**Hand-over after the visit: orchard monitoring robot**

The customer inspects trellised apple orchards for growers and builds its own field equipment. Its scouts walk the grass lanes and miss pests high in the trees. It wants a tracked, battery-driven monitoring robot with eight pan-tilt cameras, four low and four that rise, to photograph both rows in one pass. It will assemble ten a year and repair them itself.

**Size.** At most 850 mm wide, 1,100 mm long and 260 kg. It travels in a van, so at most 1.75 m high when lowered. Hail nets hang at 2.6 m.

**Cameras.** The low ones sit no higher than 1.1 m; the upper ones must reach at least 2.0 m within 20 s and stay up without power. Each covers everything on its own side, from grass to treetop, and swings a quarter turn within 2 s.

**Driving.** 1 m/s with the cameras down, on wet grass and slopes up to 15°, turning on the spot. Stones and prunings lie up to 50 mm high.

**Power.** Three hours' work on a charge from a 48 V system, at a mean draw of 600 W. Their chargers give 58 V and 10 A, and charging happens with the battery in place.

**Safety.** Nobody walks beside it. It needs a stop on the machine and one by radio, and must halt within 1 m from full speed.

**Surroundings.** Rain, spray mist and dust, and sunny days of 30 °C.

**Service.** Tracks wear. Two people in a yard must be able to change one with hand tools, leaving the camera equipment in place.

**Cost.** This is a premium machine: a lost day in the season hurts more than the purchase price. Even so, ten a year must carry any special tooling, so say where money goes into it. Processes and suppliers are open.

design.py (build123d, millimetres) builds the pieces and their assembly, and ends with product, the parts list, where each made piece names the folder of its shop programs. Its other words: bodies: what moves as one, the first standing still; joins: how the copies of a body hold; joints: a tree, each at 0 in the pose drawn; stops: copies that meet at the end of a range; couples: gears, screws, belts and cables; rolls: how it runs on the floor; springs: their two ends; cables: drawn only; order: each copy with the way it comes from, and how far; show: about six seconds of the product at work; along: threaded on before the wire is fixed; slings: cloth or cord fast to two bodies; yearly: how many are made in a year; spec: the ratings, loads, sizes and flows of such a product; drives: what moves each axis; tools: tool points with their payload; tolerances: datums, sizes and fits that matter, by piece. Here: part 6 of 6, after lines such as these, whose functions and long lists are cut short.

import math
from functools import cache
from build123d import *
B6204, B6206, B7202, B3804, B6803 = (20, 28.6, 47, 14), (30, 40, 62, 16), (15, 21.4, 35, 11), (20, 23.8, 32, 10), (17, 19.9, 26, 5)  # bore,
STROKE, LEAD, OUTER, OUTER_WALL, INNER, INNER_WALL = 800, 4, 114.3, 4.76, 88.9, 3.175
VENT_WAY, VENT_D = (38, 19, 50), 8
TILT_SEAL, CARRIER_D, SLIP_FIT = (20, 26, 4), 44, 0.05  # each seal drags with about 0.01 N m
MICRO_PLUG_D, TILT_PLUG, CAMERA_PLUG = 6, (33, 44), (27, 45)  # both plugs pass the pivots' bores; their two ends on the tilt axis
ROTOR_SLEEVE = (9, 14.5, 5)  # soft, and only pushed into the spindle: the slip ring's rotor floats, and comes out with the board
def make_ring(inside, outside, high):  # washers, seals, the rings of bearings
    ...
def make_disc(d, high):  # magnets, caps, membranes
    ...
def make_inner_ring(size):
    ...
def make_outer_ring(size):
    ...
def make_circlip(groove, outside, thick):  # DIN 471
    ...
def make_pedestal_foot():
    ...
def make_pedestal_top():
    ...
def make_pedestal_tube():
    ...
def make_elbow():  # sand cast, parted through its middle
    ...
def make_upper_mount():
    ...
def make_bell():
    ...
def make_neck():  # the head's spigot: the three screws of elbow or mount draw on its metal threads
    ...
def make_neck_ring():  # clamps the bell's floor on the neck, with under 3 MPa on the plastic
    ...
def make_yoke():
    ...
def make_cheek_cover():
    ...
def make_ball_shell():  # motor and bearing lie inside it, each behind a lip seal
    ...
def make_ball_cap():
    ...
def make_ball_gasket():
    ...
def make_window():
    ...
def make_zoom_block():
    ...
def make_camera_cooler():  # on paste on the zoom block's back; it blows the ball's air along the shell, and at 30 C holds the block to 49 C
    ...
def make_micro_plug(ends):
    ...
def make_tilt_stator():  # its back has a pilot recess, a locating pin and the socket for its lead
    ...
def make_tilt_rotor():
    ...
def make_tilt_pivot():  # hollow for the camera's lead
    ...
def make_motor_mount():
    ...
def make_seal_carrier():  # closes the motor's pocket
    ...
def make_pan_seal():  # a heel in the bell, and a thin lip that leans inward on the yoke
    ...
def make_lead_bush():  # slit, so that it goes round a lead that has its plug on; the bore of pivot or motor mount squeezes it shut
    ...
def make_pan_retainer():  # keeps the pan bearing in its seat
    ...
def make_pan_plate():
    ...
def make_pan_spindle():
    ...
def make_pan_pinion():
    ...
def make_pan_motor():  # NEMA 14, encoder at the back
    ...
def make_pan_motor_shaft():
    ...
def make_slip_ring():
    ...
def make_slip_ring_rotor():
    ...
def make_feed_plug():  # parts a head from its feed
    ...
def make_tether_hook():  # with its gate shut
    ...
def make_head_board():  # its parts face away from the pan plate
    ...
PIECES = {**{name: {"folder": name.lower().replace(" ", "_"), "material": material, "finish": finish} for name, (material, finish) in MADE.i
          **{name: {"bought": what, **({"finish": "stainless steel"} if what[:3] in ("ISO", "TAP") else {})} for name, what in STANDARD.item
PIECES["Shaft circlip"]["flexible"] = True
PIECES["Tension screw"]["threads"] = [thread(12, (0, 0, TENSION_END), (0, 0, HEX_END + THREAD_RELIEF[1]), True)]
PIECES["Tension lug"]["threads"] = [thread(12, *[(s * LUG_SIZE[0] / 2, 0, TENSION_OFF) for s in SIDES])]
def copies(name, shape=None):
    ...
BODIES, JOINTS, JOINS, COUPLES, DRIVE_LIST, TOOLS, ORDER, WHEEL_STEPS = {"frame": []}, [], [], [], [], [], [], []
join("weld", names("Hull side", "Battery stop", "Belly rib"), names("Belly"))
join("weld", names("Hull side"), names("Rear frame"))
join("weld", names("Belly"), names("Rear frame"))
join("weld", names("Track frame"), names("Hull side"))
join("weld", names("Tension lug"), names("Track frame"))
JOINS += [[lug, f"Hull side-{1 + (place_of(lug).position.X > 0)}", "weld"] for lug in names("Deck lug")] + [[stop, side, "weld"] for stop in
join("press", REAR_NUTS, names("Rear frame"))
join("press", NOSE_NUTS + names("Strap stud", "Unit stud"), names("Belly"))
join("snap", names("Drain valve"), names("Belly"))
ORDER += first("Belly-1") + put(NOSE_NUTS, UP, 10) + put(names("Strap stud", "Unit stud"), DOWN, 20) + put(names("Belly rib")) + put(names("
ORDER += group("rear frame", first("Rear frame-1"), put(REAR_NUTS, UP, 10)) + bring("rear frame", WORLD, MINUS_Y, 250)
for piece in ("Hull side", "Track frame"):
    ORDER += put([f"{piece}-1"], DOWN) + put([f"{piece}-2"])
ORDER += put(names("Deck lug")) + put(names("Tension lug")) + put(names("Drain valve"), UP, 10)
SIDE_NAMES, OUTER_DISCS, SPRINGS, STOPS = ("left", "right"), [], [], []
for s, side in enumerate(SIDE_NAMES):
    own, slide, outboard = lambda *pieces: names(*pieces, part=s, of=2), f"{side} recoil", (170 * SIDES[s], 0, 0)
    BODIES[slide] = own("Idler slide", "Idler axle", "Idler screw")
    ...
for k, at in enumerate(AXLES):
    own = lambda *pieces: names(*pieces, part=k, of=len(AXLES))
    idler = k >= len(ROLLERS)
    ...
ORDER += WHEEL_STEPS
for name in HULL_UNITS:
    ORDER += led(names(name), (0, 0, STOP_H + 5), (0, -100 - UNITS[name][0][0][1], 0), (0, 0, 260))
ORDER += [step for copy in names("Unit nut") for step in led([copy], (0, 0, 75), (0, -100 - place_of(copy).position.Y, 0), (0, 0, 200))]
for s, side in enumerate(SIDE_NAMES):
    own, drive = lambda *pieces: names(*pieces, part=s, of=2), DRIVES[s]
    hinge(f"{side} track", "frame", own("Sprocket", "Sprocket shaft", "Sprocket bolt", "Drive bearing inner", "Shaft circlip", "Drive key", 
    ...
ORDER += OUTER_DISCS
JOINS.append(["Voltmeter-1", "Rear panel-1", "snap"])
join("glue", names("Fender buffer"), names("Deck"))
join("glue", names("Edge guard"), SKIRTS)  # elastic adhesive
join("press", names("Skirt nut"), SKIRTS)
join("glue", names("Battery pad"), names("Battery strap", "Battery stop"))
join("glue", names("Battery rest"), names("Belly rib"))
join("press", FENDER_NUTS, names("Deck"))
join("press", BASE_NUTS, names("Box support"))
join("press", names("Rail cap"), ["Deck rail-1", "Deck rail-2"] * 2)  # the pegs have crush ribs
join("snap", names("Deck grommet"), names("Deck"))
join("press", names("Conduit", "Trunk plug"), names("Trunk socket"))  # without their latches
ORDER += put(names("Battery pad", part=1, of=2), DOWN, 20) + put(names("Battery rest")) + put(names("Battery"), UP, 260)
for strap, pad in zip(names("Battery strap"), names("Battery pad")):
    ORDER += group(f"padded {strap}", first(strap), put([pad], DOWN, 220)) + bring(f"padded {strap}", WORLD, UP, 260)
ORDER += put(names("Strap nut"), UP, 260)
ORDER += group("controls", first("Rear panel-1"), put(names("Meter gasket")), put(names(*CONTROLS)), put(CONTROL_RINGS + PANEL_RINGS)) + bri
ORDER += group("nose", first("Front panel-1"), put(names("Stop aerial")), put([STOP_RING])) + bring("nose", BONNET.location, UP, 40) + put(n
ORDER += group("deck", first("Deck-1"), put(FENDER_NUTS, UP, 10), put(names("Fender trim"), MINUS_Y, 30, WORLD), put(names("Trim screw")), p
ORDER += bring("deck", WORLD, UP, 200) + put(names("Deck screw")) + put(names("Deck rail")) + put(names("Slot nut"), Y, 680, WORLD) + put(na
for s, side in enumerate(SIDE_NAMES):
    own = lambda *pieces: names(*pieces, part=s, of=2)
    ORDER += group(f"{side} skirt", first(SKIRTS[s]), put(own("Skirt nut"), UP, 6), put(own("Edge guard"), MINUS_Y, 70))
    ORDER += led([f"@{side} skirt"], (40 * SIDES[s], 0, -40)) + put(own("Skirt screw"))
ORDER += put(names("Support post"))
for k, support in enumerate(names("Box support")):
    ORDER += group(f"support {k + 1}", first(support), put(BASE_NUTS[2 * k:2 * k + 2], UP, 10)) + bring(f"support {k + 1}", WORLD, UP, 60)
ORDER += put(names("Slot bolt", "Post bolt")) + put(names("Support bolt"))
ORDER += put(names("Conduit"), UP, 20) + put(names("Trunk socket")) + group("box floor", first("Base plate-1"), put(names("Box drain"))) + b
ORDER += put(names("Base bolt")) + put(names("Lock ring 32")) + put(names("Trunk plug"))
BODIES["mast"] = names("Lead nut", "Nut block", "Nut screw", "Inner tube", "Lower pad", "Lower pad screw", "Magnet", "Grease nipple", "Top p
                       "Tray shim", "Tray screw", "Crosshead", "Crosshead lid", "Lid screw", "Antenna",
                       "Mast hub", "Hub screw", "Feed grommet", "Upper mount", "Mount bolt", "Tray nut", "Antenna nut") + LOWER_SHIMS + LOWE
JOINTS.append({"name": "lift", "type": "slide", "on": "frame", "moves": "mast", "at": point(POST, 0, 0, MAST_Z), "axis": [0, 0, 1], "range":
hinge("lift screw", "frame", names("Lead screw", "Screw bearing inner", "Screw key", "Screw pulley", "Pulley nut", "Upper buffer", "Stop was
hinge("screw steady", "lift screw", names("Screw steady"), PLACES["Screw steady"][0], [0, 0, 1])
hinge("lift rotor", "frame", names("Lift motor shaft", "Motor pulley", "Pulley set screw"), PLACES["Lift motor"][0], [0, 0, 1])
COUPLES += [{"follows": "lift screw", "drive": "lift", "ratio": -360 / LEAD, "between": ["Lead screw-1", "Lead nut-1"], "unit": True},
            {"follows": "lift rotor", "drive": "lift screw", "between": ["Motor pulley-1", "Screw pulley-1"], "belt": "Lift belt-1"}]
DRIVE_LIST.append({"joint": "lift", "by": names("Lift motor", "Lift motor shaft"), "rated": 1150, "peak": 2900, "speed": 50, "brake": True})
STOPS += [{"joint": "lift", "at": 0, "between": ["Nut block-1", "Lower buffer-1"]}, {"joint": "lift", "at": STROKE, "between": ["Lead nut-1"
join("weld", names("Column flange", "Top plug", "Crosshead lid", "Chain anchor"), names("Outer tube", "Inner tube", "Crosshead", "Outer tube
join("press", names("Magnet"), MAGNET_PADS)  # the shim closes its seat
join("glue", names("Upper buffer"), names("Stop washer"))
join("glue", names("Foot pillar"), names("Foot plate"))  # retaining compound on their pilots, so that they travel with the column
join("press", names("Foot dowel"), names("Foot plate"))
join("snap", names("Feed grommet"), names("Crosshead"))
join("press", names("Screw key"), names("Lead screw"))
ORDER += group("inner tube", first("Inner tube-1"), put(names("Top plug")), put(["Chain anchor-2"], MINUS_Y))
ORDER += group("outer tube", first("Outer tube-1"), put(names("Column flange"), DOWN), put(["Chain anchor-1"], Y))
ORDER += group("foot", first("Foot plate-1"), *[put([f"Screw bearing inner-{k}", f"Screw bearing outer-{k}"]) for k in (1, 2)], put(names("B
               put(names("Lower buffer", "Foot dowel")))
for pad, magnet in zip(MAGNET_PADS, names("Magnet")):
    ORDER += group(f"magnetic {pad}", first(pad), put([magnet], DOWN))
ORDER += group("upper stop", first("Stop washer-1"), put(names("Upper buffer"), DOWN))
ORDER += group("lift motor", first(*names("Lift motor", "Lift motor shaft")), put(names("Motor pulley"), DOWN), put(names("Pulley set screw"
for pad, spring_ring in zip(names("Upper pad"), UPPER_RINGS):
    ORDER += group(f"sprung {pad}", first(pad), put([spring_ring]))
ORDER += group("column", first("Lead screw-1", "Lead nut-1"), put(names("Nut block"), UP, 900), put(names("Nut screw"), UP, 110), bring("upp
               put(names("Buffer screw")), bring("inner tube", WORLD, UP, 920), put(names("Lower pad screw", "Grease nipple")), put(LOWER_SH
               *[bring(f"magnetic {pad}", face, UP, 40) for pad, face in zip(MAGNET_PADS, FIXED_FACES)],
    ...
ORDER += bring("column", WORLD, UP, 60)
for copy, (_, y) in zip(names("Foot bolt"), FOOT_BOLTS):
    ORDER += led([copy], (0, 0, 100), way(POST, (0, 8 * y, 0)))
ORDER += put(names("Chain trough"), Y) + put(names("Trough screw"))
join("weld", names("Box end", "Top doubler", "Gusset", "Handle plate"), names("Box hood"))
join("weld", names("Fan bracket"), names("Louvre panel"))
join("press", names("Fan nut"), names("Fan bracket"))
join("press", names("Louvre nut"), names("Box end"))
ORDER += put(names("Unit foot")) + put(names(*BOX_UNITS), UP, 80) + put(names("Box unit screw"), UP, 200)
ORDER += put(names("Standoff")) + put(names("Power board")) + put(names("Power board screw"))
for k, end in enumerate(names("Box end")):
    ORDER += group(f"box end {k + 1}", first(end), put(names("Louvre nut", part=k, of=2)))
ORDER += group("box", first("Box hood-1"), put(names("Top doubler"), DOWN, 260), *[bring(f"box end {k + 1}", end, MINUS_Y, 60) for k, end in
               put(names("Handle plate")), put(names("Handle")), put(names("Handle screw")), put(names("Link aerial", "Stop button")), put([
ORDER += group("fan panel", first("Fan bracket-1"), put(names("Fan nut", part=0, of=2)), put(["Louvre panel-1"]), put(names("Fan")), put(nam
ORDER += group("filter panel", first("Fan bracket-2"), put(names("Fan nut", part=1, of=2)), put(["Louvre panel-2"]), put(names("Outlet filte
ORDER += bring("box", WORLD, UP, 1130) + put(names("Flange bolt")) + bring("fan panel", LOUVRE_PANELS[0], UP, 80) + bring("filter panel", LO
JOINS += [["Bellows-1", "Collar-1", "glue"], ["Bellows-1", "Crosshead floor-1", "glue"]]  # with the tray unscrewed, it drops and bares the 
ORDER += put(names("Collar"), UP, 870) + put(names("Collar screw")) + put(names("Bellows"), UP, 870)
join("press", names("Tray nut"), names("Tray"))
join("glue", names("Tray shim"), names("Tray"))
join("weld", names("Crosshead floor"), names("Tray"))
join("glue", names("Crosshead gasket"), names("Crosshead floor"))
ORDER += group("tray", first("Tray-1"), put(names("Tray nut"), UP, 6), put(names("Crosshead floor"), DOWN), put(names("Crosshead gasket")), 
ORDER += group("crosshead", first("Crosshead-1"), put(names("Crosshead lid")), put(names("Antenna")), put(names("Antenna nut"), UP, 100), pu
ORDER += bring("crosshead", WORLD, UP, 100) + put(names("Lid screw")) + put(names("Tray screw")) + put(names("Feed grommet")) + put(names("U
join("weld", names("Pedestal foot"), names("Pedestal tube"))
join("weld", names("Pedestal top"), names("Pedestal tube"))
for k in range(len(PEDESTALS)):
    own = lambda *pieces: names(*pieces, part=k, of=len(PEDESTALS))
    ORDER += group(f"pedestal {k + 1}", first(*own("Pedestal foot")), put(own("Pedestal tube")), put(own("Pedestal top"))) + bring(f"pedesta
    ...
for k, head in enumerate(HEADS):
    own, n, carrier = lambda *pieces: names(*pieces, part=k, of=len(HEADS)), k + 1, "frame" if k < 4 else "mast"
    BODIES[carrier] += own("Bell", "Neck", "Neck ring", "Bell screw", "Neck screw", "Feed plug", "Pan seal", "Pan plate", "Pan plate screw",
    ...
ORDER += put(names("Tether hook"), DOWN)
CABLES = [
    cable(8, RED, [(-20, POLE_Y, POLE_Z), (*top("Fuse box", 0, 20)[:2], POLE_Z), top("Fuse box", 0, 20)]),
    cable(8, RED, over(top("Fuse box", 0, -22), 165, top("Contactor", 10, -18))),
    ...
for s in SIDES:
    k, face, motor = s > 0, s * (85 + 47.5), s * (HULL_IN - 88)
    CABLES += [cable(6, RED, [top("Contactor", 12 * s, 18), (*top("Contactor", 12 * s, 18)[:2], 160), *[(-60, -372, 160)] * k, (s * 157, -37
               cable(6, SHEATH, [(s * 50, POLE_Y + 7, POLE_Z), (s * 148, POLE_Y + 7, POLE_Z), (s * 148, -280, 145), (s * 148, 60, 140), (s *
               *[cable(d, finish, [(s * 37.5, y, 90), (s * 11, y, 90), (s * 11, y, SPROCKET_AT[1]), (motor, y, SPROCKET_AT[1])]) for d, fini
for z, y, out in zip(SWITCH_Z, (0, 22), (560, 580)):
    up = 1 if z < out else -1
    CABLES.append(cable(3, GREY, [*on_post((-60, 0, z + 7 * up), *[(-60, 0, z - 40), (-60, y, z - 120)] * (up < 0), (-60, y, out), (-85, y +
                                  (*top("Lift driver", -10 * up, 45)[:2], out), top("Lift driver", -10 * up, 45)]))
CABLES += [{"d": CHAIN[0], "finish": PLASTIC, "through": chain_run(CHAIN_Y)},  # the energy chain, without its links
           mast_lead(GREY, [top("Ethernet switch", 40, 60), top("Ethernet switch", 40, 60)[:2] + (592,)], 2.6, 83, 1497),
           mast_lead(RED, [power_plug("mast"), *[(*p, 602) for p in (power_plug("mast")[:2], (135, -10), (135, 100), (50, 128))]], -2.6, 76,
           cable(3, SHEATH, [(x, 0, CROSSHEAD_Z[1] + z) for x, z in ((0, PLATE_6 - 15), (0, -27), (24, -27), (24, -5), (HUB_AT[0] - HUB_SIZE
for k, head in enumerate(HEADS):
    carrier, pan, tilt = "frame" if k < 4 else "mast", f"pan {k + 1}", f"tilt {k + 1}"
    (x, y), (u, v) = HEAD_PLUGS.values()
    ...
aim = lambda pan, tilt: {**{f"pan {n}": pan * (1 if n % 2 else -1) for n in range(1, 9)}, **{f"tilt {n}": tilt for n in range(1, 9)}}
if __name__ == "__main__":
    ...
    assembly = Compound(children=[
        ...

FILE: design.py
        *copies("Pedestal foot", make_pedestal_foot()),  # Pedestal foot
        *copies("Pedestal tube", make_pedestal_tube()),  # Pedestal tube
        *copies("Pedestal top", make_pedestal_top()),  # Pedestal top
        *copies("Pedestal bolt"),  # Pedestal bolt
        *copies("Elbow", make_elbow()),  # Elbow
        *copies("Elbow bolt"),  # Elbow bolt
        *copies("Upper mount", make_upper_mount()),  # Upper mount
        *copies("Mount bolt"),  # Mount bolt
        *copies("Neck screw"),  # Neck screw
        *copies("Neck", make_neck()),  # Neck
        *copies("Neck ring", make_neck_ring()),  # Neck ring
        *copies("Bell screw"),  # Bell screw
        *copies("Feed plug", make_feed_plug()),  # Feed plug
        *copies("Bell", make_bell()),  # Bell
        *copies("Pan plate", make_pan_plate()),  # Pan plate
        *copies("Pan spindle", make_pan_spindle()),  # Pan spindle
        *copies("Slip ring", make_slip_ring()),  # Slip ring
        *copies("Slip ring rotor", make_slip_ring_rotor()),  # Slip ring rotor
        *copies("Rotor sleeve", make_ring(*ROTOR_SLEEVE)),  # Rotor sleeve
        *copies("Yoke", make_yoke()),  # Yoke
        *copies("Ball shell", make_ball_shell()),  # Ball shell
        *copies("Ball cap", make_ball_cap()),  # Ball cap
        *copies("Zoom block", make_zoom_block()),  # Zoom block
        *copies("Tilt stator", make_tilt_stator()),  # Tilt stator
        *copies("Tilt rotor", make_tilt_rotor()),  # Tilt rotor
        *copies("Pan seal", make_pan_seal()),  # Pan seal
        *copies("Pan plate screw"),  # Pan plate screw
        *copies("Pan bearing inner", make_inner_ring(B3804)),  # Pan bearing inner
        *copies("Pan bearing outer", make_outer_ring(B3804)),  # Pan bearing outer
        *copies("Pan retainer", make_pan_retainer()),  # Pan retainer
        *copies("Pan retainer screw"),  # Pan retainer screw
        *copies("Pan circlip", make_circlip(19, 24.5, 1.2)),  # Pan circlip
        *copies("Pan motor", make_pan_motor()),  # Pan motor
        *copies("Pan motor shaft", make_pan_motor_shaft()),  # Pan motor shaft
        *copies("Pan motor screw"),  # Pan motor screw
        *copies("Pan pinion", make_pan_pinion()),  # Pan pinion
        *copies("Pinion set screw"),  # Pinion set screw
        *copies("Head board", make_head_board()),  # Head board
        *copies("Head board screw"),  # Head board screw
        *copies("Yoke screw"),  # Yoke screw
        *copies("Cheek cover", make_cheek_cover()),  # Cheek cover
        *copies("Cover screw"),  # Cover screw
        *copies("Stator screw"),  # Stator screw
        *copies("Rotor screw"),  # Rotor screw
        *copies("Tilt pivot", make_tilt_pivot()),  # Tilt pivot
        *copies("Motor mount", make_motor_mount()),  # Motor mount
        *copies("Lead bush", make_lead_bush()),  # Lead bush
        *copies("Pivot screw"),  # Pivot screw
        *copies("Tilt bearing inner", make_inner_ring(B6803)),  # Tilt bearing inner
        *copies("Tilt bearing outer", make_outer_ring(B6803)),  # Tilt bearing outer
        *copies("Seal carrier", make_seal_carrier()),  # Seal carrier
        *copies("Tilt seal", make_ring(TILT_SEAL[0], TILT_SEAL[1] + 0.1, TILT_SEAL[2])),  # Tilt seal
        *copies("Tilt stop pin"),  # Tilt stop pin
        *copies("Vent patch", make_disc(VENT_D - 0.4, 0.3)),  # Vent patch
        *copies("Ball gasket", make_ball_gasket()),  # Ball gasket
        *copies("Cap screw"),  # Cap screw
        *copies("Window", make_window()),  # Window
        *copies("Zoom screw"),  # Zoom screw
        *copies("Camera cooler", make_camera_cooler()),  # Camera cooler
        *copies("Cooler screw"),  # Cooler screw
        *copies("Tilt plug", make_micro_plug(TILT_PLUG)),  # Tilt plug
        *copies("Camera plug", make_micro_plug(CAMERA_PLUG)),  # Camera plug
        *copies("Tether hook", make_tether_hook()),  # Tether hook
    ])

product = {
    "name": "Tracked orchard monitoring robot",
    "yearly": 10,
    "pieces": PIECES,
    "bodies": BODIES,
    "joins": JOINS,
    "joints": JOINTS,
    "stops": STOPS,
    "springs": SPRINGS,
    "couples": COUPLES,
    "rolls": {"along": [0, 1, 0], "wheels": [["left wheel 2", "Road wheel-2"], ["right wheel 2", "Road wheel-6"]], "driven_by": "left wheel 2"},
    "slings": [["Bellows-1", "frame", "mast"]],  # it only covers the column: the buffers end the stroke
    "drives": DRIVE_LIST,
    "tools": TOOLS,
    "cables": CABLES,
    "order": ORDER,
    "tolerances": {"together": [["Column flange", "Foot plate"]]},
    "show": [{"move": {"left track": 200, "right track": 200, **aim(0, 90)}, "seconds": 1.5},
             {"move": {"lift": STROKE}, "seconds": 2},
             {"move": {"left track": 440, "right track": 440, **aim(90, 45)}, "seconds": 1.5},
             {"move": {"left track": 680, "right track": 680, **aim(-90, 60)}, "seconds": 1.5},
             {"move": {"lift": 0, **aim(0, 0)}, "seconds": 1.5}],
    "spec": {"grams": 205000, "volts": 48, "watts": 600, "run_hours": 3, "use": "vehicle, outdoor"},
}
